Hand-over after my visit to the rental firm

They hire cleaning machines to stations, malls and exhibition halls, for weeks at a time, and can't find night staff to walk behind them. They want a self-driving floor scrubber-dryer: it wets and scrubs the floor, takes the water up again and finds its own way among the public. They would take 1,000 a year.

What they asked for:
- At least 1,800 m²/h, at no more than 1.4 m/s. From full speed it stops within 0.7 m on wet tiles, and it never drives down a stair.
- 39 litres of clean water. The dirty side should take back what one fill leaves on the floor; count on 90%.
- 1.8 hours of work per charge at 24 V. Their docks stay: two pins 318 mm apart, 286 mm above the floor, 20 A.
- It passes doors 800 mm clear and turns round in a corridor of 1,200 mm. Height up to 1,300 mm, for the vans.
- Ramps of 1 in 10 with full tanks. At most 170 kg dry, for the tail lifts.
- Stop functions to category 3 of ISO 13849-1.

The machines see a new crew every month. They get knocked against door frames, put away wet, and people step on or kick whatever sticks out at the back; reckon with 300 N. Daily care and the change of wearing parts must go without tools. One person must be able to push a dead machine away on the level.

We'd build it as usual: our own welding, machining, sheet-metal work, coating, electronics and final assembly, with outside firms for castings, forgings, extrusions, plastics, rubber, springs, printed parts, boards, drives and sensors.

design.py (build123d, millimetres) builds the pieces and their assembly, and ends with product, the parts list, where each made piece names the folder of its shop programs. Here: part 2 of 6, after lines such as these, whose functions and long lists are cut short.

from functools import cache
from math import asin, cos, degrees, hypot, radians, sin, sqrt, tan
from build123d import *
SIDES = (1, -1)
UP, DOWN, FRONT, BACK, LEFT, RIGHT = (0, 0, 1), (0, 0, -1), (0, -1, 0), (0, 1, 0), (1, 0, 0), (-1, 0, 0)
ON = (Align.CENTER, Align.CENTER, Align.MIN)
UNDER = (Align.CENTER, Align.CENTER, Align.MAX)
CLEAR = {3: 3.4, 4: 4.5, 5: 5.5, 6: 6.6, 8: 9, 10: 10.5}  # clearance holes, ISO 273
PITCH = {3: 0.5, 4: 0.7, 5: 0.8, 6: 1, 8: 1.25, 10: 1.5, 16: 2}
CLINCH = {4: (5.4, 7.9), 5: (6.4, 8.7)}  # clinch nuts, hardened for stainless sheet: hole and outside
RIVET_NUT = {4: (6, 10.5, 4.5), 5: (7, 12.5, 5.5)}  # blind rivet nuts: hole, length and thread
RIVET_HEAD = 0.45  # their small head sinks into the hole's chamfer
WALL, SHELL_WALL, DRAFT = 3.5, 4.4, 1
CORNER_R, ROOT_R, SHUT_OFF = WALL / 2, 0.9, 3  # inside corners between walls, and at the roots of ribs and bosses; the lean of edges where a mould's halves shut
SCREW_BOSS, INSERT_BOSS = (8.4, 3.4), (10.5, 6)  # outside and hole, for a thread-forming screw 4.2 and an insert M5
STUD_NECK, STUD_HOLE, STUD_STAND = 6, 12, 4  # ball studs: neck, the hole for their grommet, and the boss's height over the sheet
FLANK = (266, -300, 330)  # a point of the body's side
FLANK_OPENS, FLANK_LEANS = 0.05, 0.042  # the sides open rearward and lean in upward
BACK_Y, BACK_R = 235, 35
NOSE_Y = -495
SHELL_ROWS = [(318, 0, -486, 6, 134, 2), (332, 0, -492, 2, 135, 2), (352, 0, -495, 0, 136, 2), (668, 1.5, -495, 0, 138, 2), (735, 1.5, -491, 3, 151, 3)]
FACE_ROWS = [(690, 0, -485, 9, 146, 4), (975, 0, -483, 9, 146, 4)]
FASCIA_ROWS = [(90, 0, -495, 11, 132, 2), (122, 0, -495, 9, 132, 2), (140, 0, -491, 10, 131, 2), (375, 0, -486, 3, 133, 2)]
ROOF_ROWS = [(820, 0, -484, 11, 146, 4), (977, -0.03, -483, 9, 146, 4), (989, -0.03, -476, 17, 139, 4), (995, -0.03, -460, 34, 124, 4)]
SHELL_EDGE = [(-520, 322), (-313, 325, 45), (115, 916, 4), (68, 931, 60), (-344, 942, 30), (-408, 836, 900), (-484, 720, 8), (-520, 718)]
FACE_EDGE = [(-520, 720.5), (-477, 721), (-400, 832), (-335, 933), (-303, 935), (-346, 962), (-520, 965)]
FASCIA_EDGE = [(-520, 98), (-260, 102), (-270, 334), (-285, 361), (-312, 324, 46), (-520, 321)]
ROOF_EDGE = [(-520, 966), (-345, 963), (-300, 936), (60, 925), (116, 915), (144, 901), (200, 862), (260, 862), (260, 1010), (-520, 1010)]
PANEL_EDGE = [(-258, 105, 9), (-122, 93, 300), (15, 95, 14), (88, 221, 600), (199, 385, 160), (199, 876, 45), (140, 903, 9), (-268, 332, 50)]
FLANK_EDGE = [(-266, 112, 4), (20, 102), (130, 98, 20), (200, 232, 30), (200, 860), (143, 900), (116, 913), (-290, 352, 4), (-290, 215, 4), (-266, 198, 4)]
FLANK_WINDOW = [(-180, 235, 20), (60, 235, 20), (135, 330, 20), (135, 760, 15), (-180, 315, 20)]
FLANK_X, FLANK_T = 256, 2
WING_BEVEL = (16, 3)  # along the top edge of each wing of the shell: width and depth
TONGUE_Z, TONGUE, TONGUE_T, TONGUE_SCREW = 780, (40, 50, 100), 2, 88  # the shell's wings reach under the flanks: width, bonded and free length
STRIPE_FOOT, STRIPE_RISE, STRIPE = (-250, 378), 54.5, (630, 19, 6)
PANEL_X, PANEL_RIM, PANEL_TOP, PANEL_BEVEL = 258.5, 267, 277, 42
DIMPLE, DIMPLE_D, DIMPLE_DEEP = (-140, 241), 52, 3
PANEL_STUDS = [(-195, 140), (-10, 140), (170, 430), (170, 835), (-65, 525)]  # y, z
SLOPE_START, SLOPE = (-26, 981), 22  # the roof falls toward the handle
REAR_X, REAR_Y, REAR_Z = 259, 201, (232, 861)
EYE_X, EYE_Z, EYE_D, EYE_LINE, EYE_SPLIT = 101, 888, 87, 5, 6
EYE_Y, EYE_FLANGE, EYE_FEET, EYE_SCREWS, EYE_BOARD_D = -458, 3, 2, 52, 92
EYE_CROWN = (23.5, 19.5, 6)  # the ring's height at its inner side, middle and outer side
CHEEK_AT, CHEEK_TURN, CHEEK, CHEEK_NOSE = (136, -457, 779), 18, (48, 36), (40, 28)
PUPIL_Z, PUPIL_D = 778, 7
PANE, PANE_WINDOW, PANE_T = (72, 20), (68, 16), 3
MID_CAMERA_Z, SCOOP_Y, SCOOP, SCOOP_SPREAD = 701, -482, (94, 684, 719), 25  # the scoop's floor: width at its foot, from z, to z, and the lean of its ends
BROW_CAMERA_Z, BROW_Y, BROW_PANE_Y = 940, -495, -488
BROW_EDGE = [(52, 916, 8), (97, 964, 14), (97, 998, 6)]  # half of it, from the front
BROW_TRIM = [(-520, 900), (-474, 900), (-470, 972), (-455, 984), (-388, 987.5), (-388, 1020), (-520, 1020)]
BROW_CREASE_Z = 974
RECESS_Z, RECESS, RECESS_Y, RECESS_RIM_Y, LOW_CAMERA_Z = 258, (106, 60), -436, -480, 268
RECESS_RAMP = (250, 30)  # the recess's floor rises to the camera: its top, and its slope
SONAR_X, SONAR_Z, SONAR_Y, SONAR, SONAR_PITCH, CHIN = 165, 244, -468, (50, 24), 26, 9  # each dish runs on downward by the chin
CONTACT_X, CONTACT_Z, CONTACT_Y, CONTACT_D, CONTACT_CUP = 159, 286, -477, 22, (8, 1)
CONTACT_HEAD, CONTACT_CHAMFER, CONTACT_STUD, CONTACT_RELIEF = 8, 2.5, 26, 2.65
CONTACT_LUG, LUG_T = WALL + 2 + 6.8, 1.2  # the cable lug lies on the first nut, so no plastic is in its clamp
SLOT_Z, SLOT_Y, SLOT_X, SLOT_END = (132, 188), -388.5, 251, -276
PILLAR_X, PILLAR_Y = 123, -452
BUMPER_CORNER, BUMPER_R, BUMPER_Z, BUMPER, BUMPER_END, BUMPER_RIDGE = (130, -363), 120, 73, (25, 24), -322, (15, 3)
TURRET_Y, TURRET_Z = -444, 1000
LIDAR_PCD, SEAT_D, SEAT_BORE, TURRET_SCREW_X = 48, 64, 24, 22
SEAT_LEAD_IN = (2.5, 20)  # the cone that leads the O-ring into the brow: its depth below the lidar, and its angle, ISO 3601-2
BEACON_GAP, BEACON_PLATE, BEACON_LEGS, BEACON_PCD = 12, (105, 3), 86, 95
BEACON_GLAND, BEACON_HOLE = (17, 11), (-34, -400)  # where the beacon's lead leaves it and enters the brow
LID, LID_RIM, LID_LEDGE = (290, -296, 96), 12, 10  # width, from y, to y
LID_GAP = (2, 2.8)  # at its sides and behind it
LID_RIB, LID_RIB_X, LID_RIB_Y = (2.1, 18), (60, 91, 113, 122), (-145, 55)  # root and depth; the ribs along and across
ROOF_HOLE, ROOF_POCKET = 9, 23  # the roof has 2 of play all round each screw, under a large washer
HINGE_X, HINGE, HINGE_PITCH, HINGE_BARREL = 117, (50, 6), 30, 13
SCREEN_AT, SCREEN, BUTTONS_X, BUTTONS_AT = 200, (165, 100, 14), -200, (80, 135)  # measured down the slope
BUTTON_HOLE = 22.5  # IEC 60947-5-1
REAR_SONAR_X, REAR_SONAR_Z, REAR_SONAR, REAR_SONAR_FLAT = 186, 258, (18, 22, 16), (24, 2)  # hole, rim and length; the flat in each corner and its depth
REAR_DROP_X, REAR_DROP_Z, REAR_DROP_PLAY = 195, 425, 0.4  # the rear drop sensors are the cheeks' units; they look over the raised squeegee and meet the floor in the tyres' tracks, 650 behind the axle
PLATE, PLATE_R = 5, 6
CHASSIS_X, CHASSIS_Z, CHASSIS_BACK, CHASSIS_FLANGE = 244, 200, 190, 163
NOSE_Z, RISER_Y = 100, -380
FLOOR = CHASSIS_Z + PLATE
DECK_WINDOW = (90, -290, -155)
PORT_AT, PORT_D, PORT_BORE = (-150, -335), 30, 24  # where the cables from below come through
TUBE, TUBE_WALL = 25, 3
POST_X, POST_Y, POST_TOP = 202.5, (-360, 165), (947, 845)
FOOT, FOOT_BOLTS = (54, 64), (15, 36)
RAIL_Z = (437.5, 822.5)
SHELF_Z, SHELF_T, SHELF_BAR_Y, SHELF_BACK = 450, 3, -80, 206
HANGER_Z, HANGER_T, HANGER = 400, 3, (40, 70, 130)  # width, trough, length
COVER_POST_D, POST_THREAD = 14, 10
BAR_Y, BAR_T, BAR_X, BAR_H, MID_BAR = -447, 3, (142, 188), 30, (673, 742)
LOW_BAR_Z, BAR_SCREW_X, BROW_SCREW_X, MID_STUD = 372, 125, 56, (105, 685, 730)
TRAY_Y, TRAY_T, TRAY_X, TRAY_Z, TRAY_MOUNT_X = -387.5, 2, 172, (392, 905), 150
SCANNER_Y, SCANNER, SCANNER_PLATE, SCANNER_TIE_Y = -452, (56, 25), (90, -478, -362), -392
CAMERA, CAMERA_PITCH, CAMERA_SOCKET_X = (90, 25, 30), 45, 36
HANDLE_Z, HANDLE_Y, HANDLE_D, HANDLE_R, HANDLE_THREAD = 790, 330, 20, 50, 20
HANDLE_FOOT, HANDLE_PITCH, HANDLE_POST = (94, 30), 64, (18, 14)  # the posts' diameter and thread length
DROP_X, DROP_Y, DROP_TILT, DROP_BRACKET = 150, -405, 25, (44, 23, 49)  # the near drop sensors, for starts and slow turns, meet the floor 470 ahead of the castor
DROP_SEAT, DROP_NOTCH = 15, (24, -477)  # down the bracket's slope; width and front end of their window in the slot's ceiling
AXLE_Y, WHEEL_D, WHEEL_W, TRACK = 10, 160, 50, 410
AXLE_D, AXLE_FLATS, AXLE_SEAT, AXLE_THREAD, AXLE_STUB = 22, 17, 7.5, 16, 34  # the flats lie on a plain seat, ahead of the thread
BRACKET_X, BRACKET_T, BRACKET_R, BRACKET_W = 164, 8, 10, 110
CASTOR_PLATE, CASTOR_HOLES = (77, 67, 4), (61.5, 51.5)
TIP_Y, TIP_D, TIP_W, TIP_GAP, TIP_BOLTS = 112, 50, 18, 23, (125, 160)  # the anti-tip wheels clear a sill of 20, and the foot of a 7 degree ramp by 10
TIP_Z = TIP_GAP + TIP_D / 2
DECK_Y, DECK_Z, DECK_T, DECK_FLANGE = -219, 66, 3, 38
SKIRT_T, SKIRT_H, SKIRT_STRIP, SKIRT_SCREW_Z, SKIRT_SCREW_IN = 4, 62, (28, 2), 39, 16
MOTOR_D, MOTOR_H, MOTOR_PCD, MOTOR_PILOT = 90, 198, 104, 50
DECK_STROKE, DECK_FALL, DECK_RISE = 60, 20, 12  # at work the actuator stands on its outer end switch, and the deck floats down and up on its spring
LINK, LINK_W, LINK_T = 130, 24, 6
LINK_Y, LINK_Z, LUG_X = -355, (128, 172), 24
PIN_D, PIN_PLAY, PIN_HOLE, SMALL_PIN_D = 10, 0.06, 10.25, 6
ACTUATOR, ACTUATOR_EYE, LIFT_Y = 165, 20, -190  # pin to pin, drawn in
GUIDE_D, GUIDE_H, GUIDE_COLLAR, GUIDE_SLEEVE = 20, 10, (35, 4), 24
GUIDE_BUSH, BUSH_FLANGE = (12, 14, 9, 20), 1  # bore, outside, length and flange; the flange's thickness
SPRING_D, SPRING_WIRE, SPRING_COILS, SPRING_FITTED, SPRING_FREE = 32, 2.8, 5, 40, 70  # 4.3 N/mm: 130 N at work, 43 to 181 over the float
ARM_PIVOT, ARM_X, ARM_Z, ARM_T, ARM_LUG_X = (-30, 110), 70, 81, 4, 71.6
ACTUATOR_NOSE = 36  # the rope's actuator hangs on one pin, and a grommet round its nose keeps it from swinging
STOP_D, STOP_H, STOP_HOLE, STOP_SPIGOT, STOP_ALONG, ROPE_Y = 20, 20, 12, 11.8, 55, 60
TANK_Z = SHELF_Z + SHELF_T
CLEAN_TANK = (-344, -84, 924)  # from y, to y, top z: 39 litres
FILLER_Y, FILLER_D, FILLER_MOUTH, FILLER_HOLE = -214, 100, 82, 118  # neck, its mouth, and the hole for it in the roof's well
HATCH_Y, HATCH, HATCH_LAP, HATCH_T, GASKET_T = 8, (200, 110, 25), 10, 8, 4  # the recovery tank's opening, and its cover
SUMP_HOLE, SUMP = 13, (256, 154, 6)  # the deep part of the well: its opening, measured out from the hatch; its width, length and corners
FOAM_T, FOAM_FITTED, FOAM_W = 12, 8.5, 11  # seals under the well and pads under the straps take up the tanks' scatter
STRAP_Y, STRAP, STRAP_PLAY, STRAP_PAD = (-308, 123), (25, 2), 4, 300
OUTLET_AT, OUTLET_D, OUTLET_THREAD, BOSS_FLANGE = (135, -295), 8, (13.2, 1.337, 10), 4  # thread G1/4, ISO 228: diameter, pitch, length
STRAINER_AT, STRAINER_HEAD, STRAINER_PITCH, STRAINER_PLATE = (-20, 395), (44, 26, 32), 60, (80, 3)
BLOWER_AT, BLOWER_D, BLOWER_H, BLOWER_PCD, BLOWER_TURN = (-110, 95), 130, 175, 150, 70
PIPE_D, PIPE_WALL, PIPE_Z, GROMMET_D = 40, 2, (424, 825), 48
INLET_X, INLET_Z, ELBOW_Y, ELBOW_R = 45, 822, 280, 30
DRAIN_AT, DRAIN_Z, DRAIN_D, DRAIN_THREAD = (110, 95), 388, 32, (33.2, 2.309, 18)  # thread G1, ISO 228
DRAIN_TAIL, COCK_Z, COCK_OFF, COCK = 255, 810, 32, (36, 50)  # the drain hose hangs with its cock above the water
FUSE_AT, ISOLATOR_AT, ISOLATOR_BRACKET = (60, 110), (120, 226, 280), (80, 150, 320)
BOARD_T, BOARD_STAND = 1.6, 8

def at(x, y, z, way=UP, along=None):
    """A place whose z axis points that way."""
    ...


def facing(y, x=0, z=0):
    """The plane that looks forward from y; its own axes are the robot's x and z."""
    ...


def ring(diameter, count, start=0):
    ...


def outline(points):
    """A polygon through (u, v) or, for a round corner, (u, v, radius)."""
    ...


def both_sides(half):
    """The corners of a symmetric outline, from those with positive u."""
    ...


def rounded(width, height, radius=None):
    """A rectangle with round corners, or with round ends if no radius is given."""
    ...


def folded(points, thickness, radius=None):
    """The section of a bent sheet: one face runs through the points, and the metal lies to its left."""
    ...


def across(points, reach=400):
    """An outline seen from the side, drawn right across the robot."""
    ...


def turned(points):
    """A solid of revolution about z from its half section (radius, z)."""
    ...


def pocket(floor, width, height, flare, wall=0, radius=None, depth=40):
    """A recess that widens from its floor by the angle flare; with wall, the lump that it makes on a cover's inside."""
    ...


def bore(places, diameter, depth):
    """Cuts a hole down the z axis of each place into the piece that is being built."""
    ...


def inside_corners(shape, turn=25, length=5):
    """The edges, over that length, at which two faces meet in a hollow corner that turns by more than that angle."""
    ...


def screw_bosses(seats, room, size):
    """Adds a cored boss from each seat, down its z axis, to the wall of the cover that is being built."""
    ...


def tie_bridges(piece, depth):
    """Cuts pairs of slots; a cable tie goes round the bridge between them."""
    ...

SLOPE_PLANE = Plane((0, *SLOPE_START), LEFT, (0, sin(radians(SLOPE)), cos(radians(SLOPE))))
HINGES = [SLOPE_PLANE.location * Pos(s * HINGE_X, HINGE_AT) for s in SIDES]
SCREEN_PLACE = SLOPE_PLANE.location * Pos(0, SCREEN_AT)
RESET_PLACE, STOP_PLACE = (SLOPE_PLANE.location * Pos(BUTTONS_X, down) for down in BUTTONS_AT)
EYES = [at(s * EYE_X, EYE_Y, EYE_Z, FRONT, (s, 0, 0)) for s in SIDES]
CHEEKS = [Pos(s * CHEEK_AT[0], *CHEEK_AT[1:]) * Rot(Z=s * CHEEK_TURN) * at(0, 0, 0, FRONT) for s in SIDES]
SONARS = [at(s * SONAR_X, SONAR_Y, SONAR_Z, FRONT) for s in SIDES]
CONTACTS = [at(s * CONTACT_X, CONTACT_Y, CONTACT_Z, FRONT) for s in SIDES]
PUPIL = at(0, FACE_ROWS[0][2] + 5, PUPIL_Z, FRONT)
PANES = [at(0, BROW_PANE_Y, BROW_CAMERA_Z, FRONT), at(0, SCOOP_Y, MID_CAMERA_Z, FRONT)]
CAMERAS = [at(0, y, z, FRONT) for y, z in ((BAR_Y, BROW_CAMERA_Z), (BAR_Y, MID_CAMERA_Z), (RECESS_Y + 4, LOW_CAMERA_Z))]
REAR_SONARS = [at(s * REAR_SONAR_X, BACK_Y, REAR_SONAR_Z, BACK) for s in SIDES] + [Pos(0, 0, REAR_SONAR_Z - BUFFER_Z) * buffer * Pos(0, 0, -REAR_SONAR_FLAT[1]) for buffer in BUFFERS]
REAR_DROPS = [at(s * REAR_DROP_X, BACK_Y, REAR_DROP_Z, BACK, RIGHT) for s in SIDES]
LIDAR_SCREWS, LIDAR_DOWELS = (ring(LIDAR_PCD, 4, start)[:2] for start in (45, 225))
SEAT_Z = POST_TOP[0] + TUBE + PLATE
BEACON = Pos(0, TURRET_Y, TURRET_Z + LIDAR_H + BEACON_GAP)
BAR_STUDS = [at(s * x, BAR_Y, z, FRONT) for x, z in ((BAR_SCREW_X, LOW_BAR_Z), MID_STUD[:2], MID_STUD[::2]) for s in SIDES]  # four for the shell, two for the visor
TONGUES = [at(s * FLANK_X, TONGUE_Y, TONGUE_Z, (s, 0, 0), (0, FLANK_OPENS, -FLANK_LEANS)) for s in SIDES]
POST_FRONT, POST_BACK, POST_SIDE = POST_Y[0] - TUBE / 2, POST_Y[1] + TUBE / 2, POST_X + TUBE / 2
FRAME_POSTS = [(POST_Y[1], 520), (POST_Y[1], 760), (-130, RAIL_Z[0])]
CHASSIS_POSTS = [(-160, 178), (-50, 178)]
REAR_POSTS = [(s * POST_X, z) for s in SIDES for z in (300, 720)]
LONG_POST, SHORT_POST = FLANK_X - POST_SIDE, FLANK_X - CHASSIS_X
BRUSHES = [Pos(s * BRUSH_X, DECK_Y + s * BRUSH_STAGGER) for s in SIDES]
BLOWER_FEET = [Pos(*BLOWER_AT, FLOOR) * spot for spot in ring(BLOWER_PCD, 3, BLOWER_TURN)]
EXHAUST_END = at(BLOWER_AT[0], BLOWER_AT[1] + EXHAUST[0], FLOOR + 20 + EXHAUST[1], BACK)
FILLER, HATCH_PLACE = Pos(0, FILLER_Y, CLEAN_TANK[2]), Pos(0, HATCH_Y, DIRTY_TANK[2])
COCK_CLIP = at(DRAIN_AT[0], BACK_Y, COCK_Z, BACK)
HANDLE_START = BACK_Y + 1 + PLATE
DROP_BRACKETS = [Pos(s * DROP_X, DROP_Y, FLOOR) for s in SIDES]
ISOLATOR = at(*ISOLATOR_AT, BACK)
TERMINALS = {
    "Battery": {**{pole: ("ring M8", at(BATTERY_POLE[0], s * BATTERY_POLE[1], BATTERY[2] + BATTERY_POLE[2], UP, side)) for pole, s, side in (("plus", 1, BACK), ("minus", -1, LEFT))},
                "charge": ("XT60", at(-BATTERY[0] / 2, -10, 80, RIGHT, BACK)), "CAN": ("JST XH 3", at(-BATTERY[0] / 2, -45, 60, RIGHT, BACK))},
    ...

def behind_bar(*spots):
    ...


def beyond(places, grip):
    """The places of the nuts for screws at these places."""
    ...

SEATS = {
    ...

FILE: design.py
    "brow": ("Button screw M5x10", behind_bar((BROW_SCREW_X, BROW_CAMERA_Z))),
    "shell": ("Button screw M5x10", [tongue * Pos(TONGUE_SCREW, 0, FLANK_T) for tongue in TONGUES]),
    "lidar": ("Cap screw M4x35", [Pos(0, TURRET_Y) * spot * at(0, 0, SEAT_Z - PLATE, DOWN) for spot in LIDAR_SCREWS]),
    "turret": ("Button screw M5x20", [Pos(s * TURRET_SCREW_X, POST_Y[0], SEAT_Z) for s in SIDES]),
    "beacon legs": ("Hexagon standoff M3x12", [BEACON * spot * Pos(0, 0, -BEACON_GAP) for spot in ring(BEACON_LEGS, 4, 45)]),
    "beacon plate": ("Countersunk screw M3x8", [BEACON * spot * Pos(0, 0, BEACON_PLATE[1]) for spot in ring(BEACON_LEGS, 4, 45)]),
    "beacon": ("Button screw M3x8", [BEACON * spot * Pos(0, 0, BEACON_PLATE[1] + 5) for spot in ring(BEACON_PCD, 3, -90)]),
    "contact washers": ("Large washer M8", beyond(CONTACTS, WALL)),
    "contacts": ("Brass nut M8", beyond(CONTACTS, WALL + 2)),
    "lug washers": ("Spring washer M8", beyond(CONTACTS, CONTACT_LUG + LUG_T)),
    "lug nuts": ("Brass nut M8", beyond(CONTACTS, CONTACT_LUG + LUG_T + 2)),
    "fascia": ("Button screw M5x10", [at(s * 234, SLOT_Y, 172, FRONT) for s in SIDES]),
    "fascia sides": ("Button screw M5x10", [at(s * (FLANK_X + FLANK_T + 5), -277, 292, (s, 0, 0)) for s in SIDES]),
    "flanks": ("Button screw M5x10", [at(s * (FLANK_X + FLANK_T), y, z, (s, 0, 0)) for s in SIDES for y, z in FRAME_POSTS + CHASSIS_POSTS]),
    "rear cover": ("Button screw M5x10", [at(x, POST_BACK + LONG_POST + WALL, z, BACK) for x, z in REAR_POSTS]),
    "roof washers": ("Large washer M5", [Pos(s * 140, y, top + TUBE + WALL) for y, top in zip(POST_Y, POST_TOP) for s in SIDES]),
    "roof leaves": ("Countersunk screw M5x16", [hinge * Pos(s * HINGE_PITCH / 2, HINGE_PITCH / 2, HINGE[1]) for hinge in HINGES for s in SIDES]),
    "lid leaves": ("Countersunk screw M5x16", [hinge * Pos(s * HINGE_PITCH / 2, -HINGE_PITCH / 2, HINGE[1]) for hinge in HINGES for s in SIDES]),
}


def seats(use):
    return SEATS[use][1]


def under(use, depth):
    """The seats of a set of screws, moved on along the shanks."""
    return [seat * Pos(0, 0, -depth) for seat in seats(use)]


SEATS |= {
    "castor nuts": ("Lock nut M8", beyond(seats("castor"), CASTOR_PLATE[2] + PLATE)),
    "feet nuts": ("Lock nut M8", beyond(seats("feet"), 2 * PLATE)),
    "skirt nuts": ("Clinch nut M5", beyond(seats("skirts"), SKIRT_STRIP[1] + SKIRT_T + DECK_T)),
    "blower nuts": ("Lock nut M6", beyond(BLOWER_FEET, PLATE)),
    "cock clip nut": ("Lock nut M5", beyond([COCK_CLIP], WALL)),
    "roof": ("Button screw M5x20", under("roof washers", -1)),
    "tray nuts": ("Rivet nut M4", [at(s * TRAY_MOUNT_X, POST_FRONT, z, FRONT) for z in RAIL_Z for s in SIDES]),
    "frame nuts": ("Rivet nut M5", under("bars", BAR_T) + under("straps", STRAP[1]) + under("turret", PLATE) + under("roof washers", WALL)),
    "roof leaf nuts": ("Lock nut M5", beyond(seats("roof leaves"), HINGE[1] + WALL)),
    "lid leaf nuts": ("Lock nut M5", beyond(seats("lid leaves"), HINGE[1] + WALL)),
    **{f"{cover} inserts": ("Insert M5x9.5", [seat * Pos(0, 0, -BAR_T) for seat in seats(cover)]) for cover in ("face", "brow")},
    "tongue nuts": ("Clinch nut M5", beyond(seats("shell"), FLANK_T + TONGUE_T)),
    "flank nuts": ("Clinch nut M5", beyond(seats("fascia sides"), 5 + FLANK_T)),
    "unit nuts": ("Clinch nut M4", beyond(seats("units"), 3 + TRAY_T)),
}


# ---------------------------------------------------------------- the skin: each body is the outside, or with wall the room within
def side_x(y, z):
    return FLANK[0] + FLANK_OPENS * (y - FLANK[1]) - FLANK_LEANS * (z - FLANK[2])


def section(z, rise, front, inset, corner, bow, back, back_r):
    """One outline of the body: a bowed front, two full corners, straight sides and a back with round corners."""

    def point(y, x=None):
        height = z + rise * (y - NOSE_Y)
        return Vector(side_x(y, height) - inset if x is None else x, y, height)

    def turn(start, tip, end):
        return [start, start + (tip - start) * 0.56, end + (tip - end) * 0.56, end]

    flat = point(front + corner).X - corner
    brow = point(front + bow, flat)
    tail = point(back, point(back).X - back_r)
    right = [turn(brow, point(front + bow + 2 * bow * corner / flat), point(front + corner)),
             [point(front + corner), point(back - back_r)],
             turn(point(back - back_r), point(back), tail)]
    left = [[Vector(-p.X, p.Y, p.Z) for p in reversed(curve)] for curve in reversed(right)]
    curves = [[left[-1][-1], point(front - bow, 0), brow], *right, [tail, left[0][0]], *left]
    return Wire([Edge.make_bezier(*c) if len(c) > 2 else Edge.make_line(*c) for c in curves])


def hull(rows, wall, back=BACK_Y):
    return Solid.make_loft([section(z, rise, front + wall, inset + wall, corner - wall, bow, back - wall - (z - rows[0][0]) * tan(radians(DRAFT)), BACK_R - wall)
                            for z, rise, front, inset, corner, bow in rows], True)


def wing_edge(side):
    """The rear and front end of the outer top edge of one of the shell's wings."""
    return [Vector(side * (side_x(y, z) - WING_BEVEL[1]), y, z) for y, z, _ in SHELL_EDGE[3:5]]


@cache
def shell_body(wall=0):
    (width, low, high), wide = SCOOP, WING_BEVEL[0]
    rise = 2 * (high - low)
    floor = outline(both_sides([(width / 2, low, 8), (width / 2 + rise * tan(radians(SCOOP_SPREAD)), low + rise, 8)])).outer_wire()
    with BuildPart() as body:
        add(hull(SHELL_ROWS, wall))
        add(Solid.make_loft([facing(SCOOP_Y - out) * floor.offset_2d(out + sqrt(2) * wall + 0.1) for out in (-wall, 20)], True), mode=Mode.SUBTRACT)
        for s in SIDES:
            back, front = wing_edge(s)
            crease = Vector(s * side_x(back.Y, back.Z - wide), back.Y, back.Z - wide)
            split(bisect_by=Plane(back, z_dir=(front - back).cross(crease - back) * s).offset(-wall), keep=Keep.BOTTOM)
    return body.part


@cache
def face_body(wall=0):
    with BuildPart() as body:
        add(hull(FACE_ROWS, wall))
        add([pocket(Plane(cheek), *CHEEK, 38, wall, depth=25) for cheek in CHEEKS], mode=Mode.SUBTRACT)
    return body.part


@cache
def fascia_body(wall=0):
    low, high = SLOT_Z[0] - wall, SLOT_Z[1] + wall
    with BuildPart() as slot:  # the 2D lidar's view, which runs on as a groove in each side
        add(across([(-520, low - 1), (SLOT_END + wall, low + 3), (SLOT_END + wall, high - 3), (-520, high + 1)]))
        extrude(outline(both_sides([(SLOT_X - wall, SLOT_Y + wall, 6 - wall), (SLOT_X + 8 - wall, -200)])), 300, mode=Mode.SUBTRACT)
    with BuildPart() as body:
        add(hull(FASCIA_ROWS, wall, -150))
        add(slot.part, mode=Mode.SUBTRACT)
        recess, rim = (pocket(facing(y, 0, RECESS_Z), *RECESS, flare, wall, 4, depth) for y, flare, depth in ((RECESS_Y, 5, 70), (RECESS_RIM_Y, 45, 14)))  # the low camera's recess, and its bevelled rim
        ramp = Plane(Pos(0, RECESS_Y, RECESS_RAMP[0]) * Rot(X=RECESS_RAMP[1]))
        add(recess.split(ramp.offset(-wall)), mode=Mode.SUBTRACT)
        fillet(inside_corners(body.part), CORNER_R + wall)
        add(rim, mode=Mode.SUBTRACT)
        add([pocket(Plane(sonar * Pos(0, -CHIN / 2)), SONAR[0] + 6, SONAR[1] + 6 + CHIN, 28, wall, SONAR[1] / 2 + 3, 25) for sonar in SONARS], mode=Mode.SUBTRACT)
        add([pocket(Plane(contact), CONTACT_D + 1, CONTACT_D + 1, 10, wall, depth=15) for contact in CONTACTS], mode=Mode.SUBTRACT)
    return body.part


def roof_top(drop):
    """All that lies above the roof's flat and its slope, both lowered by drop."""
    z, rise = ROOF_ROWS[-1][:2]
    flat = Plane((0, NOSE_Y, z - drop), LEFT, (0, -rise, 1))
    return Solid.make_box(600, 2000, 200, flat.shift_origin(flat.from_local_coords((-300, -500)))) + (SLOPE_PLANE.offset(-drop) * Solid.make_box(640, 900, 200, Plane((-320, -200, 0))))


def lid_prism(grow, draft):
    """The lid's outline as an upright prism with draft; it has the lid's own size at the hinges."""
    width, front, back = LID
    level = HINGES[0].position.Z
    ends = [(z, 2 * (grow + (z - level) * tan(radians(draft)))) for z in (level - 40, TURRET_Z + 20)]
    return Solid.make_loft([(Pos(0, (front + back) / 2, z) * rounded(width + g, back - front + g, 12 + g / 2 if g > -16 else 4)).outer_wire() for z, g in ends], True)


def lid_recess(wall):
    """The lid lies in it, on a ledge; the gap is wider at the hinges, where the ledge's round corner reaches further."""
    return Pos(0, LID_GAP[1] - LID_GAP[0]) * lid_prism(LID_GAP[0] + wall, DRAFT) & roof_top(LID_RIM + wall)


def round_hatch(out):
    """Width, length and corner radius of an outline that runs so far outside the recovery tank's hatch."""
    return HATCH[0] + 2 * out, HATCH[1] + 2 * out, HATCH[2] + out


def fill_well(wall):
    """The closed well under the lid; what is spilt runs to its sump, and into the recovery tank when the cover is lifted."""
    (width, front, back), (*sump, radius) = LID, SUMP
    floor = FOAM_FITTED + WALL
    return [pocket(Plane((0, (front + back) / 2, CLEAN_TANK[2] + floor)), width - 2 * LID_LEDGE, back - front - 2 * LID_LEDGE, DRAFT, wall, 8, 80),
            pocket(Plane(HATCH_PLACE).offset(floor), *sump, 1.5 * DRAFT, wall, radius, 40)]


@cache
def roof_body(wall=0):
    drops = (0, 0.3 * wall, 0.8 * wall, wall)
    with BuildPart() as body:
        add(hull([(z - drop, *rest) for (z, *rest), drop in zip(ROOF_ROWS, drops)], wall))
        split(bisect_by=SLOPE_PLANE.offset(-wall), keep=Keep.BOTTOM)
        for s in SIDES:  # the edge's bevel runs on down the slope
            edge = SLOPE_PLANE.from_local_coords((s * 226, 0, 0))
            normal = SLOPE_PLANE.from_local_coords((s, -0.06, 1.2)) - SLOPE_PLANE.origin
            split(bisect_by=Plane(edge, z_dir=normal).offset(-wall), keep=Keep.BOTTOM)
        add(lid_recess(wall), mode=Mode.SUBTRACT)
        add([*fill_well(wall), *(pocket(Plane(seat), ROOF_POCKET, ROOF_POCKET, 2, wall, depth=50) for seat in seats("roof washers"))], mode=Mode.SUBTRACT)
        fillet(inside_corners(body.part), CORNER_R + wall)
    return body.part


@cache
def lid_body(wall=0):
    with BuildPart() as body:
        add(lid_prism(-wall, -DRAFT))
        add(roof_top(wall), mode=Mode.SUBTRACT)
        for s in SIDES:  # two finger wells with a grip between them
            add(pocket(Plane((0, LID[1] + 60 + s * 24, ROOF_ROWS[-1][0] - 26)), 90, 24, 3, wall), mode=Mode.SUBTRACT)
        fillet(inside_corners(body.part), CORNER_R + wall)
    return body.part


def brow_prism(wall):
    """The brow's outline with its draft; a negative wall gives the notch for it in face and roof."""
    rim = outline(both_sides(BROW_EDGE)).outer_wire()
    ends = [(BROW_Y + wall, 0.1 - wall), (BROW_Y + wall + 130, 130 * tan(radians(DRAFT)) - wall)]
    return Solid.make_loft([facing(y) * rim.offset_2d(grow) for y, grow in ends], True)


@cache
def brow_body(wall=0):
    with BuildPart() as body:
        add(brow_prism(wall))
        split(bisect_by=Plane((0, BROW_Y, BROW_CREASE_Z), z_dir=(0, -4, 1)).offset(-wall), keep=Keep.BOTTOM)
        add(pocket(Plane(PANES[0]), PANE[0] + 6, PANE[1] + 3, 30, wall, depth=12), mode=Mode.SUBTRACT)
    return body.part


@cache
def panel_body(wall=0):
    rim = outline(PANEL_EDGE).outer_wire()
    foot, (top, knee) = PANEL_EDGE[0], PANEL_EDGE[-2:]
    steps = [(PANEL_X - 5 - wall, 0.3 - wall), (PANEL_TOP - 3 - 0.4 * wall, -1 - wall), (PANEL_TOP - wall, -4 - 0.4 * wall)]
    with BuildPart() as body:
        add(Solid.make_loft([Plane.YZ.offset(x) * rim.offset_2d(grow) for x, grow in steps], True))
        for a, b in ((top, knee), (knee, foot)):  # wide bevels along the front edges
            out = Vector(0, b[1] - a[1], a[0] - b[0]).normalized()
            split(bisect_by=Plane((PANEL_RIM, a[0], a[1]), z_dir=out * (PANEL_TOP - PANEL_RIM) + Vector(PANEL_BEVEL, 0, 0)).offset(-wall), keep=Keep.BOTTOM)
        add(pocket(Plane(at(PANEL_TOP - DIMPLE_DEEP, *DIMPLE, LEFT)), DIMPLE_D, DIMPLE_D, 60, wall, depth=6), mode=Mode.SUBTRACT)
    return body.part


@cache
def rear_body(wall=0):
    with BuildPart() as body:
        plan = outline(both_sides([(REAR_X + 2 - wall, 100), (REAR_X - 0.7 - wall, BACK_Y - wall, BACK_R - wall)]))
        extrude(Plane.XY.offset(REAR_Z[0] - 60) * plan, REAR_Z[1] - REAR_Z[0] + 120)
        add([pocket(Plane(seat), 14, 14, 3, wall, depth=20) for seat in seats("rear cover")], mode=Mode.SUBTRACT)
        fillet(inside_corners(body.part), CORNER_R + wall)
        add([pocket(Plane(sonar), REAR_SONAR_FLAT[0], REAR_SONAR_FLAT[0], 60, wall, depth=4) for sonar in REAR_SONARS[2:]], mode=Mode.SUBTRACT)
    return body.part


# ---------------------------------------------------------------- covers
def window(place, width, height, radius=None, wall=WALL):
    """A drafted opening through the wall under a place."""
    return pocket(Plane(place).offset(-wall - 1), width, height, DRAFT, 0, radius, wall + 2)


def make_front_shell():
    with BuildPart() as shell:
        add(shell_body())
        add(across(SHELL_EDGE), mode=Mode.INTERSECT)
        add(shell_body(SHELL_WALL), mode=Mode.SUBTRACT)
        with Locations((0, SCOOP_Y, SCOOP[2])):  # the scoop ends under the face
            Box(2 * SCOOP[0], 40, 40, align=ON, mode=Mode.SUBTRACT)
        fillet(inside_corners(shell.part), SHELL_WALL / 2)
        add(window(PANES[1], *PANE_WINDOW, wall=SHELL_WALL), mode=Mode.SUBTRACT)
        screw_bosses(beyond(BAR_STUDS[:4], -STUD_STAND), shell_body(SHELL_WALL), SCREW_BOSS)
    return shell.part


def make_shell_tongue():
    width, bonded, free = TONGUE
    with BuildPart() as tongue:
        extrude(Plane.XZ * folded([(free, 0), (0, 0), (-bonded, -bonded * hypot(FLANK_OPENS, FLANK_LEANS))], TONGUE_T), width / 2, both=True)
        fillet(tongue.edges().filter_by(Axis.Z).group_by(Axis.X)[-1], 10)
        bore([Pos(TONGUE_SCREW, 0)], CLINCH[5][0], TONGUE_T)
    return tongue.part


def eye_arcs(play=0):
    """The two drafted arcs of an eye ring; with play, the slots for them."""
    outer, height = EYE_D / 2 + play, EYE_CROWN[0] + 3
    inner, taper = EYE_D / 2 - EYE_LINE - play, height * tan(radians(0.6))
    with BuildPart() as arcs:
        add(turned([(inner - taper, 0), (outer + taper, 0), (outer, height), (inner, height)]))
        add(across(both_sides([(EYE_SPLIT / 2 - play - taper, 0), (EYE_SPLIT / 2 - play, height)]), EYE_D), mode=Mode.SUBTRACT)
    return arcs.part


def eye_slots():
    return [eye * arc for eye in EYES for arc in eye_arcs(0.3).solids()]


def make_visor():
    with BuildPart() as face:
        add(face_body())
        add(across(FACE_EDGE), mode=Mode.INTERSECT)
        add(face_body(WALL), mode=Mode.SUBTRACT)
        fillet(inside_corners(face.part), CORNER_R)
        add(brow_prism(-1), mode=Mode.SUBTRACT)
        add(pocket(Plane(PUPIL), 26, 26, 30, depth=2), mode=Mode.ADD)  # a flat seat for the small camera
        add([*eye_slots(), *(cheek_window(cheek) for cheek in CHEEKS)], mode=Mode.SUBTRACT)
        add(window(PUPIL * Pos(0, 0, 5), PUPIL_D, PUPIL_D, wall=5), mode=Mode.SUBTRACT)
        screw_bosses(under("face", BAR_T), face_body(WALL), INSERT_BOSS)
        screw_bosses(under("eyes", EYE_FLANGE + EYE_FEET + BOARD_T) + beyond(BAR_STUDS[4:], -STUD_STAND), face_body(WALL), SCREW_BOSS)
    return face.part


def cheek_window(cheek):
    """The opening in a cheek's floor; it flares by more than the cheek is turned, so that it leaves the mould."""
    return pocket(Plane(cheek).offset(-WALL - 1), *CHEEK_NOSE, CHEEK_TURN + 2, depth=WALL + 2)


def make_eye_ring():
    reach = EYE_D / 2 + 1
    with BuildPart() as eye:
        add(eye_arcs())
        with BuildSketch(Plane.XZ):  # the crown follows the face
            with BuildLine():
                crown = ThreePointArc(*zip((-reach, 0, reach), EYE_CROWN))
                Polyline(crown @ 1, (reach, 0), (-reach, 0), crown @ 0)
            make_face()
        extrude(amount=reach, both=True, mode=Mode.INTERSECT)
        add(turned([(EYE_SCREWS / 2 - 7, -EYE_FLANGE), (reach + 1, -EYE_FLANGE), (reach + 0.95, 0), (EYE_SCREWS / 2 - 6.8, 0)]))
        feet = [Pos(0, s * EYE_SCREWS / 2) for s in SIDES]
        with Locations(*feet), Locations((0, 0, -EYE_FLANGE)):  # they keep the LEDs off the flange
            Cone(4.3, 4.5, EYE_FEET, align=UNDER)
        bore(feet, CLEAR[4], EYE_FLANGE + EYE_FEET)
    return eye.part


def make_pane():
    with BuildPart() as pane:
        extrude(rounded(*PANE), PANE_T)
    return pane.part


def brow_holes():
    """The openings in the brow's top, for the lidar's seat and the beacon's lead."""
    (deep, angle), foot, low, high = SEAT_LEAD_IN, SEAT_D / 2 + 1, -10, 70
    throat = foot + (-deep - low) * tan(radians(DRAFT))
    mouth = throat + deep * tan(radians(angle))
    seat = turned([(0, low), (foot, low), (throat, -deep), (mouth, 0), (mouth + high * tan(radians(DRAFT)), high), (0, high)])
    return [Pos(0, TURRET_Y, TURRET_Z) * seat, pocket(Plane((*BEACON_HOLE, TURRET_Z + low)), 11, 11, DRAFT, depth=high - low)]


def make_brow():
    with BuildPart() as brow:
        add(brow_body())
        add(across(BROW_TRIM), mode=Mode.INTERSECT)
        add(brow_body(WALL), mode=Mode.SUBTRACT)
        fillet(inside_corners(brow.part), CORNER_R)
        add([window(PANES[0], *PANE_WINDOW), *brow_holes()], mode=Mode.SUBTRACT)
        screw_bosses(under("brow", BAR_T), brow_body(WALL), INSERT_BOSS)
    return brow.part


def scanner_notch():
    """The way by which the fascia passes the 2D lidar."""
    front = SCANNER_Y - SCANNER[0] / 2 - 2
    return pocket(Plane(at(0, front, SLOT_Z[1] - 18, BACK)), SCANNER[0] + 4, 50, SHUT_OFF, 0, 2, SLOT_Y + 2 * WALL - front)


def drop_notches():
    """The windows in the slot's ceiling through which the drop sensors look."""
    width, front = DROP_NOTCH
    return [pocket(Plane(at(s * DROP_X, front, SLOT_Z[1] + 8, BACK)), width, 22, SHUT_OFF, 0, 2, SLOT_Y + 2 * WALL - front) for s in SIDES]


def make_fascia(drilled=True):
    with BuildPart() as fascia:
        add(fascia_body())
        add(across(FASCIA_EDGE), mode=Mode.INTERSECT)
        add(fascia_body(WALL), mode=Mode.SUBTRACT)
        fillet(inside_corners(fascia.part).filter_by_position(Axis.Z, 0, CONTACT_Z - CONTACT_D / 2), CORNER_R)  # the contacts fill their cups
        for s, seat in zip(SIDES, seats("fascia sides")):
            pillar = outline([(s * PILLAR_X + u, y) for u, y in both_sides([(1.2, PILLAR_Y), (1.9, SLOT_Y + 1)])])
            extrude(Plane.XY.offset(SLOT_Z[0] - 1) * pillar, SLOT_Z[1] - SLOT_Z[0] + 2)
            fillet(inside_corners(fascia.part) & fascia.edges(Select.LAST), ROOT_R)
            x, (_, y, z) = FLANK_X + FLANK_T, seat.position  # a pad that lies on the flank
            add(Solid.make_loft([Wire.make_polygon([(s * u, y + dy, z + v * h) for u, v in ((x + dx, -1), (x + 2.8, -1), (x + 2.8, 1), (x + dx, 1))]) for dy, dx, h in ((-48, -0.33, 8), (6, 0.18, 7))], True))
        add([window(sonar, *SONAR) for sonar in SONARS], mode=Mode.SUBTRACT)
        add([window(at(0, RECESS_Y, LOW_CAMERA_Z, FRONT), CAMERA[0] + 2, CAMERA[1] + 2), scanner_notch(), *drop_notches()], mode=Mode.SUBTRACT)
        add([window(place, d, d) for places, d in ((CONTACTS, CLEAR[8]), (seats("fascia"), CLEAR[5])) for place in places], mode=Mode.SUBTRACT)
        for seat in seats("fascia sides"):  # a flat for the screw's head, which runs out forward
            x, y, z = seat.position
            add(pocket(facing(y + 5, x + (4 if x > 0 else -4), z), 8, 12, 0.6, radius=0.5, depth=45), mode=Mode.SUBTRACT)
        if drilled:
            bore(seats("fascia sides"), CLEAR[5], 8)
    return fascia.part

def roof_notch():
    """Where the brow sits in the roof."""
    front, back = BROW_TRIM[0][0] - 40, BROW_TRIM[4][0] + 1
    return pocket(Plane((0, (front + back) / 2, ROOF_EDGE[1][1] - 1)), 2 * BROW_EDGE[-1][0] + 2.5, back - front - 2.5, SHUT_OFF, 0, 1, 58)


def roof_extent():
    """All above the roof's edge, and the wells that reach below it."""
    return across(ROOF_EDGE) + [lid_recess(2 * WALL), *fill_well(2 * WALL), *(pocket(Plane(seat), ROOF_POCKET + 6, ROOF_POCKET + 6, 5, WALL) for seat in seats("roof washers")[2:])]


def make_roof(drilled=True):
    width, length, _ = SCREEN
    floor = Pos(0, 0, FOAM_FITTED + WALL)
    with BuildPart() as roof:
        add(roof_body())
        add(roof_extent(), mode=Mode.INTERSECT)
        add(roof_body(WALL), mode=Mode.SUBTRACT)
        fillet(inside_corners(roof.part), CORNER_R)
        add([roof_notch(), window(FILLER * floor, FILLER_HOLE, FILLER_HOLE), window(HATCH_PLACE * floor, *round_hatch(SUMP_HOLE))], mode=Mode.SUBTRACT)
        add(pocket(Plane(SCREEN_PLACE.position - (0, 0.6, 30)), width + 1, length * cos(radians(SLOPE)) + 2.5, DRAFT, 0, 2, 60), mode=Mode.SUBTRACT)
        add([window(seat, ROOF_HOLE, ROOF_HOLE) for seat in seats("roof washers")], mode=Mode.SUBTRACT)
        if drilled:
            bore([STOP_PLACE, RESET_PLACE], BUTTON_HOLE, WALL)
            bore(under("roof leaves", HINGE[1]), CLEAR[5], WALL)
    return roof.part


def lid_rib(stations, across_it):
    """A drafted rib under the lid, through stations of x, y and depth."""
    (z, rise), root = ROOF_ROWS[-1][:2], LID_RIB[0]
    sections = []
    for x, y, deep in stations:
        under_side = min(z + rise * (y - NOSE_Y), SLOPE_START[1] - (y - SLOPE_START[0]) * tan(radians(SLOPE))) - WALL
        half = [(root / 2 + v * tan(radians(0.6)), v) for v in (-deep, 1)]
        sections.append(Wire.make_polygon([Vector(x, y, under_side + v) + Vector(across_it) * u for u, v in both_sides(half)]))
    return Solid.make_loft(sections, True)


@cache
def lid_ribs():
    """They carry the hand's push to the hinges, and are shallow where they cross the roof's ledge."""
    (_, front, back), deep, shallow = LID, LID_RIB[1], LID_RIM - WALL - 0.5
    step = HATCH_Y + SUMP[1] / 2 - 2
    run = [(front + WALL, shallow), (front + 2 * LID_LEDGE, shallow), (LID_RIB_Y[0], deep), (SLOPE_START[0], deep), (step - 3, deep), (step, shallow), (back - WALL / 2, shallow)]
    return ([lid_rib([(s * x, *station) for station in run], LEFT) for x in LID_RIB_X for s in SIDES]
            + [lid_rib([(s * LID_RIB_X[-1], y, deep - 2) for s in SIDES], BACK) for y in LID_RIB_Y])


def make_tank_lid(drilled=True):
    with BuildPart() as lid:
        add(lid_body())
        add(lid_body(WALL), mode=Mode.SUBTRACT)
        add(lid_prism(5, 0) - lid_prism(-10, 0) - roof_top(LID_RIM), mode=Mode.SUBTRACT)
        fillet(inside_corners(lid.part), CORNER_R)
        add(lid_ribs())
        fillet(inside_corners(lid.part, 64, 1.1 * LID_RIB[0]), ROOT_R)
        if drilled:
            bore(under("lid leaves", HINGE[1]), CLEAR[5], WALL)
    return lid.part


@cache
def make_left_panel():
    with BuildPart() as panel:
        add(panel_body())
        split(bisect_by=Plane.YZ.offset(PANEL_X))
        add(panel_body(WALL), mode=Mode.SUBTRACT)
        screw_bosses([at(FLANK_X + FLANK_T + STUD_STAND, y, z, RIGHT) for y, z in PANEL_STUDS], panel_body(WALL), SCREW_BOSS)
    return panel.part


def make_right_panel():
    with BuildPart() as panel:
        add(make_left_panel())
        mirror(about=Plane.YZ, mode=Mode.REPLACE)
    return panel.part


REAR_LEAN = (BACK_Y + 5 - REAR_Y) * tan(radians(SHUT_OFF))
REAR_EDGE = [(REAR_Y, REAR_Z[0] + REAR_LEAN), (BACK_Y + 5, REAR_Z[0]), (BACK_Y + 5, REAR_Z[1]), (REAR_Y, REAR_Z[1] - REAR_LEAN)]


def make_rear_cover(drilled=True):
    holes = [(INLET_X, INLET_Z, PIPE_D + 4), (DRAIN_AT[0], DRAIN_Z, DRAIN_D + 8), (DRAIN_AT[0], COCK_Z, CLEAR[5]), (BLOWER_AT[0], EXHAUST_END.position.Z, PIPE_D + 4), (ISOLATOR_AT[0], ISOLATOR_AT[2], 52),
             *((seat.position.X, seat.position.Z, HANDLE_POST[0] + 3) for seat in seats("handle") + seats("handle ends"))]
    with BuildPart() as cover:
        add(rear_body())
        add(across(REAR_EDGE), mode=Mode.INTERSECT)
        add(rear_body(WALL), mode=Mode.SUBTRACT)
        fillet(inside_corners(cover.part, 64), CORNER_R)
        add([window(at(x, BACK_Y, z, BACK), d, d) for x, z, d in holes], mode=Mode.SUBTRACT)
        add([window(seat, CLEAR[5], CLEAR[5]) for seat in seats("rear cover")], mode=Mode.SUBTRACT)
        add([window(sensor, *(size + REAR_DROP_PLAY for size in CHEEK_NOSE)) for sensor in REAR_DROPS], mode=Mode.SUBTRACT)
        add([window(at(BLOWER_AT[0], BACK_Y, REAR_Z[0] + 22 + 16 * k, BACK), 120, 7) for k in range(5)], mode=Mode.SUBTRACT)  # cooling air for the blower's motor
        if drilled:
            bore(REAR_SONARS, REAR_SONAR[0], 2 * WALL)
    return cover.part


def make_flank():
    """The black side wall, drawn flat: its x and y are the robot's y and z."""
    with BuildPart() as flank:
        extrude(outline(FLANK_EDGE), FLANK_T)
        extrude(outline(FLANK_WINDOW), FLANK_T, mode=Mode.SUBTRACT)
        bore([Pos(y, z, FLANK_T) for y, z in FRAME_POSTS + CHASSIS_POSTS], CLEAR[5], FLANK_T)
        bore([Pos(y, z, FLANK_T) for y, z in PANEL_STUDS], STUD_HOLE, FLANK_T)
        for use, diameter in (("fascia sides", CLINCH[5][0]), ("shell", CLEAR[5])):
            _, y, z = seats(use)[0].position
            bore([Pos(y, z, FLANK_T)], diameter, FLANK_T)
    return flank.part


def make_charging_contact():
    radius, cup, rim = CONTACT_D / 2, CONTACT_CUP[0] / 2, CONTACT_HEAD - CONTACT_CUP[1]
    with BuildPart() as contact:
        add(turned([(0, rim - cup * tan(radians(20))), (cup, rim), (cup, CONTACT_HEAD),  # a drilled cup centres the dock's pin
                    (radius - CONTACT_CHAMFER, CONTACT_HEAD), (radius, CONTACT_HEAD - CONTACT_CHAMFER), (radius, 0), (3, 0),
                    (3, -CONTACT_RELIEF), (4, -CONTACT_RELIEF), (4, 1 - CONTACT_STUD), (3, -CONTACT_STUD), (0, -CONTACT_STUD)]))
    return contact.part


def make_stripe():
    length, width, thickness = STRIPE
    with BuildPart() as stripe:
        extrude(outline([(0, -3, 1), (45, -width / 2, 5), (length - 30, -width / 2, 5), (length, -3, 1), (length, 3, 1), (length - 30, width / 2, 5), (45, width / 2, 5), (0, 3, 1)]), thickness)
    return stripe.part


def make_handle():
    with BuildPart() as handle:
        with BuildLine() as path:
            FilletPolyline(*both_sides([(POST_X, 0), (POST_X, HANDLE_Y - HANDLE_START)]), radius=HANDLE_R)
        sweep(facing(0, POST_X) * rounded(HANDLE_D, HANDLE_D), path.wire())
        bore([at(s * POST_X, 0, 0, FRONT) for s in SIDES], 8, HANDLE_THREAD)
    return handle.part


def make_handle_foot():
    with BuildPart() as foot:
        extrude(rounded(*HANDLE_FOOT), PLATE)
        bore([Pos(k * HANDLE_PITCH / 2, 0, PLATE) for k in (-1, 0, 1)], CLEAR[8], PLATE)
    return foot.part


# ---------------------------------------------------------------- chassis
def make_chassis():
    x, y = BUMPER_CORNER
    relief_y, flat_x = RISER_Y + 14, CHASSIS_X - PLATE - PLATE_R - 3
    width, window_front, window_back = DECK_WINDOW
    with BuildPart() as chassis:
        step = folded([(y - BUMPER_R, NOSE_Z), (RISER_Y, NOSE_Z), (RISER_Y, CHASSIS_Z), (relief_y, CHASSIS_Z)], PLATE, PLATE_R)
        extrude(Plane.YZ * step, CHASSIS_X, both=True)
        extrude(outline(both_sides([(x + BUMPER_R, y - BUMPER_R, BUMPER_R), (x + BUMPER_R, 0)])), FLOOR, mode=Mode.INTERSECT)
        with Locations((0, relief_y + 3, CHASSIS_Z)):  # the neck between the two bend reliefs
            Box(2 * flat_x, 6, PLATE, align=ON)
        channel = folded(both_sides([(CHASSIS_X, CHASSIS_FLANGE), (CHASSIS_X, FLOOR)]), PLATE, PLATE_R)
        extrude(facing(CHASSIS_BACK) * channel, CHASSIS_BACK - relief_y - 6)
        extrude(Pos(0, (window_front + window_back) / 2, CHASSIS_Z) * rounded(width, window_back - window_front, 10), PLATE, mode=Mode.SUBTRACT)
        bore([brush * Pos(0, 0, FLOOR) for brush in BRUSHES], MOTOR_D + 16, PLATE)
        bore([Pos(*PORT_AT, FLOOR)], PORT_D, PLATE)
        bore([Pos(0, ROPE_Y, FLOOR)], ACTUATOR_NOSE + 6, PLATE)
        with Locations((0, LINK_Y, LINK_Z[1])):  # the upper link pin goes straight in past the flanges
            Box(2 * CHASSIS_X, 2 * PIN_D, 2 * PIN_D, mode=Mode.SUBTRACT)
        tie_bridges("Chassis", PLATE)
        bore(seats("castor") + seats("feet") + seats("brackets"), CLEAR[8], 12)
        bore(BLOWER_FEET, CLEAR[6], PLATE)
        bore(seats("battery") + seats("pump") + seats("fuse") + seats("fascia"), 5, 10)
    return chassis.part


def bumper_path(radius):
    x, y = BUMPER_CORNER
    return both_sides([(x + radius, BUMPER_END), (x + radius, y - radius)])[::-1]


def make_bumper_carrier():
    with BuildPart() as carrier:
        extrude(Plane.XY.offset(BUMPER_Z) * folded(bumper_path(BUMPER_R), 3, BUMPER_R - 3), NOSE_Z - BUMPER_Z)
        extrude(TERMINALS["Bumper"]["lead"][1] * Pos(-10, 0) * rounded(30, 10), 3, mode=Mode.SUBTRACT)  # a notch for the safety edge's lead
    return carrier.part


def make_link_lug():
    """Flat; its x and y are the robot's y and z."""
    low, high = LINK_Z[0] - 14, LINK_Z[1] + 14
    with BuildPart() as lug:
        extrude(outline([(RISER_Y, low), (LINK_Y + 14, low, 14), (LINK_Y + 14, high, 14), (RISER_Y, high)]), PLATE)
        bore([Pos(LINK_Y, z, PLATE) for z in LINK_Z], PIN_HOLE, PLATE)
    return lug.part


def make_arm_lug():
    y, z = ARM_PIVOT
    with BuildPart() as lug:
        extrude(outline([(y + u, *rest) for u, *rest in both_sides([(14, z - 16, 14), (40, CHASSIS_Z)])]), LINK_T)
        bore([Pos(y, z, LINK_T)], PIN_D + 2, LINK_T)
    return lug.part


def make_scanner_plate():
    width, front, back = SCANNER_PLATE
    with BuildPart() as plate:
        extrude(Pos(0, (front + back) / 2, FLOOR) * rounded(width, back - front, 6), 3)
        bore(seats("scanner"), CLEAR[3], 3)
        tie_bridges("Scanner plate", 3)
    return plate.part


def make_camera_bracket():
    y = CAMERAS[2].position.Y
    with BuildPart() as bracket:
        extrude(Plane.YZ * folded([(y, LOW_CAMERA_Z + 12), (y, FLOOR + 3), (y + 30, FLOOR + 3)], BAR_T), CAMERA_PITCH / 2 + 5.5, both=True)
        bore(seats("cameras")[4:], CLEAR[3], BAR_T)
    return bracket.part


def make_isolator_bracket():
    width, front, top = ISOLATOR_BRACKET
    x, y, _ = ISOLATOR_AT
    with BuildPart() as bracket:
        extrude(Plane.YZ.offset(x) * folded([(front, FLOOR), (y, FLOOR), (y, top)], 3), width / 2, both=True)
        bore([ISOLATOR], 48, 3)
        bore(seats("isolator"), CLEAR[5], 3)
    return bracket.part


def make_drop_bracket():
    width, slope, foot = DROP_BRACKET
    tip = (Rot(X=DROP_TILT) * Pos(0, -slope)).position
    with BuildPart() as bracket:
        extrude(Plane.YZ * folded([(tip.Y, tip.Z), (0, 0), (foot, 0)], BAR_T), width / 2, both=True)
        bore([DROP_BRACKETS[0].inverse() * seat for seat in seats("drop sensors")[:2]], 4, 10)
    return bracket.part


def make_wheel_bracket():
    axle, slot = WHEEL_D / 2, AXLE_FLATS + 0.2
    with BuildPart() as bracket:
        extrude(Plane.XZ * folded([(CHASSIS_X - 12, CHASSIS_Z), (BRACKET_X, CHASSIS_Z), (BRACKET_X, 0)], BRACKET_T, BRACKET_R), BRACKET_W / 2, both=True)
        add(across(both_sides([(22, axle - 26, 20), (BRACKET_W / 2, CHASSIS_Z - 45), (BRACKET_W / 2, CHASSIS_Z)])), mode=Mode.INTERSECT)
        with BuildSketch(Plane.YZ.offset(BRACKET_X)):  # a slot for the shaft's flats; the motor drops out of it with its nut and lead
            with Locations((0, axle)):
                Circle(AXLE_D / 2)
                Rectangle(slot, 2 * AXLE_D, mode=Mode.INTERSECT)
                Rectangle(slot, 2 * AXLE_D, align=(Align.CENTER, Align.MAX))
        extrude(amount=BRACKET_T, mode=Mode.SUBTRACT)
        bore([Pos(0, -AXLE_Y) * seat for seat in under("brackets", PLATE)[:4]], 8, BRACKET_T)
        bore([at(BRACKET_X, 0, z, RIGHT) for z in TIP_BOLTS], 8, BRACKET_T)
    return bracket.part


def make_tip_arm():
    """It carries an anti-tip wheel. Flat; its x and y are the robot's y and z."""
    (low, high), rim = TIP_BOLTS, 16
    edge = [(AXLE_Y - rim, low - rim, 10), (AXLE_Y + rim, low - rim, 20), (TIP_Y - rim / 2, TIP_Z - rim, 14), (TIP_Y + rim, TIP_Z - rim, 14), (TIP_Y + rim, TIP_Z + rim / 2, 14),
            (AXLE_Y + rim, high + rim, 14), (AXLE_Y - rim, high + rim, 10)]
    with BuildPart() as arm:
        extrude(outline(edge), BRACKET_T)
        bore([Pos(AXLE_Y, z, BRACKET_T) for z in TIP_BOLTS], CLEAR[8], BRACKET_T)
        bore([Pos(TIP_Y, TIP_Z, BRACKET_T)], 10, BRACKET_T)
    return arm.part


# ---------------------------------------------------------------- upper frame
def square_tube(length):
    """Adds a tube along x, with a vent hole underneath for welding."""
    with BuildSketch(Plane.YZ) as section:
        RectangleRounded(TUBE, TUBE, TUBE_WALL + 1)
        RectangleRounded(TUBE - 2 * TUBE_WALL, TUBE - 2 * TUBE_WALL, 1, mode=Mode.SUBTRACT)
    extrude(section.sketch, length / 2, both=True)
    bore([at(0, 0, -TUBE / 2, DOWN)], 3.5, TUBE_WALL)


def rivet_nut_holes(spots, size):
    radius = RIVET_NUT[size][0] / 2
    with Locations(*((x, 0, TUBE / 2) for x in spots)):
        CounterSinkHole(radius, radius + RIVET_HEAD, TUBE_WALL, 90)


POST_MIDDLE = tuple((FLOOR + PLATE + top) / 2 for top in POST_TOP)
RAIL_MIDDLE = sum(POST_Y) / 2


def make_front_post():
    with BuildPart() as post:
        square_tube(POST_TOP[0] - FLOOR - PLATE)
        rivet_nut_holes([seat.position.Z - POST_MIDDLE[0] for seat in seats("bars")[::2]], 5)
    return post.part


def make_rear_post():
    with BuildPart() as post:
        square_tube(POST_TOP[1] - FLOOR - PLATE)
    return post.part


def make_rail():
    with BuildPart() as rail:
        square_tube(POST_Y[1] - POST_Y[0] - TUBE)
        rivet_nut_holes([y - RAIL_MIDDLE for y in STRAP_Y], 5)
    return rail.part


def make_cross_bar():
    with BuildPart() as bar:
        square_tube(2 * POST_X - TUBE)
        rivet_nut_holes([s * TRAY_MOUNT_X for s in SIDES], 4)
    return bar.part


def make_top_bar():
    with BuildPart() as bar:
        square_tube(2 * POST_SIDE)
        rivet_nut_holes([seat.position.X for seat in seats("roof")[:2] + seats("turret")], 5)
    return bar.part


def make_foot():
    with BuildPart() as foot:
        extrude(Pos(0, FOOT[1] / 2 - TUBE / 2 - 3) * rounded(*FOOT, 5), PLATE)
        bore([Pos(s * FOOT_BOLTS[0], FOOT_BOLTS[1], PLATE) for s in SIDES], CLEAR[8], PLATE)
    return foot.part


def make_shelf():
    inside, (front, back) = POST_X - TUBE / 2, POST_Y
    edge = [(inside - 1, front), (inside - 1, front + TUBE / 2 + 1, 2), (inside + 7, front + TUBE / 2 + 1), (inside + 7, back - TUBE / 2 - 1), (inside - 1, back - TUBE / 2 - 1, 2), (inside - 1, SHELF_BACK, 8)]
    with BuildPart() as shelf:
        extrude(Plane.XY.offset(SHELF_Z) * outline(both_sides(edge)), SHELF_T)
        for spot, diameter in ((BLOWER_AT, GROMMET_D + 16), (DRAIN_AT, GROMMET_D + 16), (OUTLET_AT, 52), ((0, LIFT_Y), 26), ((0, ROPE_Y), 26)):
            bore([Pos(*spot, TANK_Z)], diameter, SHELF_T)
    return shelf.part


def make_hanger():
    width, trough, length = HANGER
    top = SHELF_Z - HANGER_Z - HANGER_T
    with BuildPart() as hanger:
        extrude(Plane.YZ * folded(both_sides([(length / 2, top), (trough / 2, top), (trough / 2, 0)])[::-1], HANGER_T), width / 2, both=True)
        bore([Pos(0, 0, HANGER_T)], GUIDE_D + 0.3, HANGER_T)
    return hanger.part


def make_rope_hanger():
    with BuildPart() as hanger:
        add(make_hanger())
        Cylinder(GUIDE_D, HANGER_T, align=ON)
        bore([Pos(0, 0, HANGER_T)], CLEAR[10], HANGER_T)
    return hanger.part


GUIDE_ENDS = (DECK_RISE - SPRING_FITTED - GUIDE_COLLAR[1] + BUSH_FLANGE, GUIDE_H - GUIDE_COLLAR[1] - BUSH_FLANGE)


def make_spring_guide():
    """The spring's screw slides in a bush at each end, and their flanges end the deck's float."""
    (collar, height), (low, high), inner = GUIDE_COLLAR, GUIDE_ENDS, GUIDE_BUSH[1] / 2
    with BuildPart() as guide:
        add(turned([(inner, low), (GUIDE_SLEEVE / 2, low), (GUIDE_SLEEVE / 2, -height), (collar / 2, -height), (collar / 2, 0), (GUIDE_D / 2, 0), (GUIDE_D / 2, high - 0.5), (GUIDE_D / 2 - 0.5, high), (inner, high)]))
    return guide.part


def cover_post(length, diameter=COVER_POST_D, deep=POST_THREAD, size=5):
    radius = diameter / 2
    with BuildPart() as post:
        add(turned([(0, 0), (radius, 0), (radius, length - 0.5), (radius - 0.5, length), (0, length)]))
        bore([Pos(0, 0, length)], size, deep)
        bore([Pos(0, 0, length)], size - PITCH[size], deep + 3 * PITCH[size])
    return post.part


def make_handle_post():
    return cover_post(HANDLE_START - PLATE - POST_BACK, *HANDLE_POST, 8)


def make_strainer_plate():
    width, thickness = STRAINER_PLATE
    with BuildPart() as plate:
        extrude(outline(both_sides([(width / 2, -STRAINER_HEAD[1] / 2, 5), (width / 2, RAIL_Z[0] - STRAINER_AT[1], 3)])), -thickness)
        bore([Pos(s * STRAINER_PITCH / 2, 0) for s in SIDES], 5, thickness)
    return plate.part
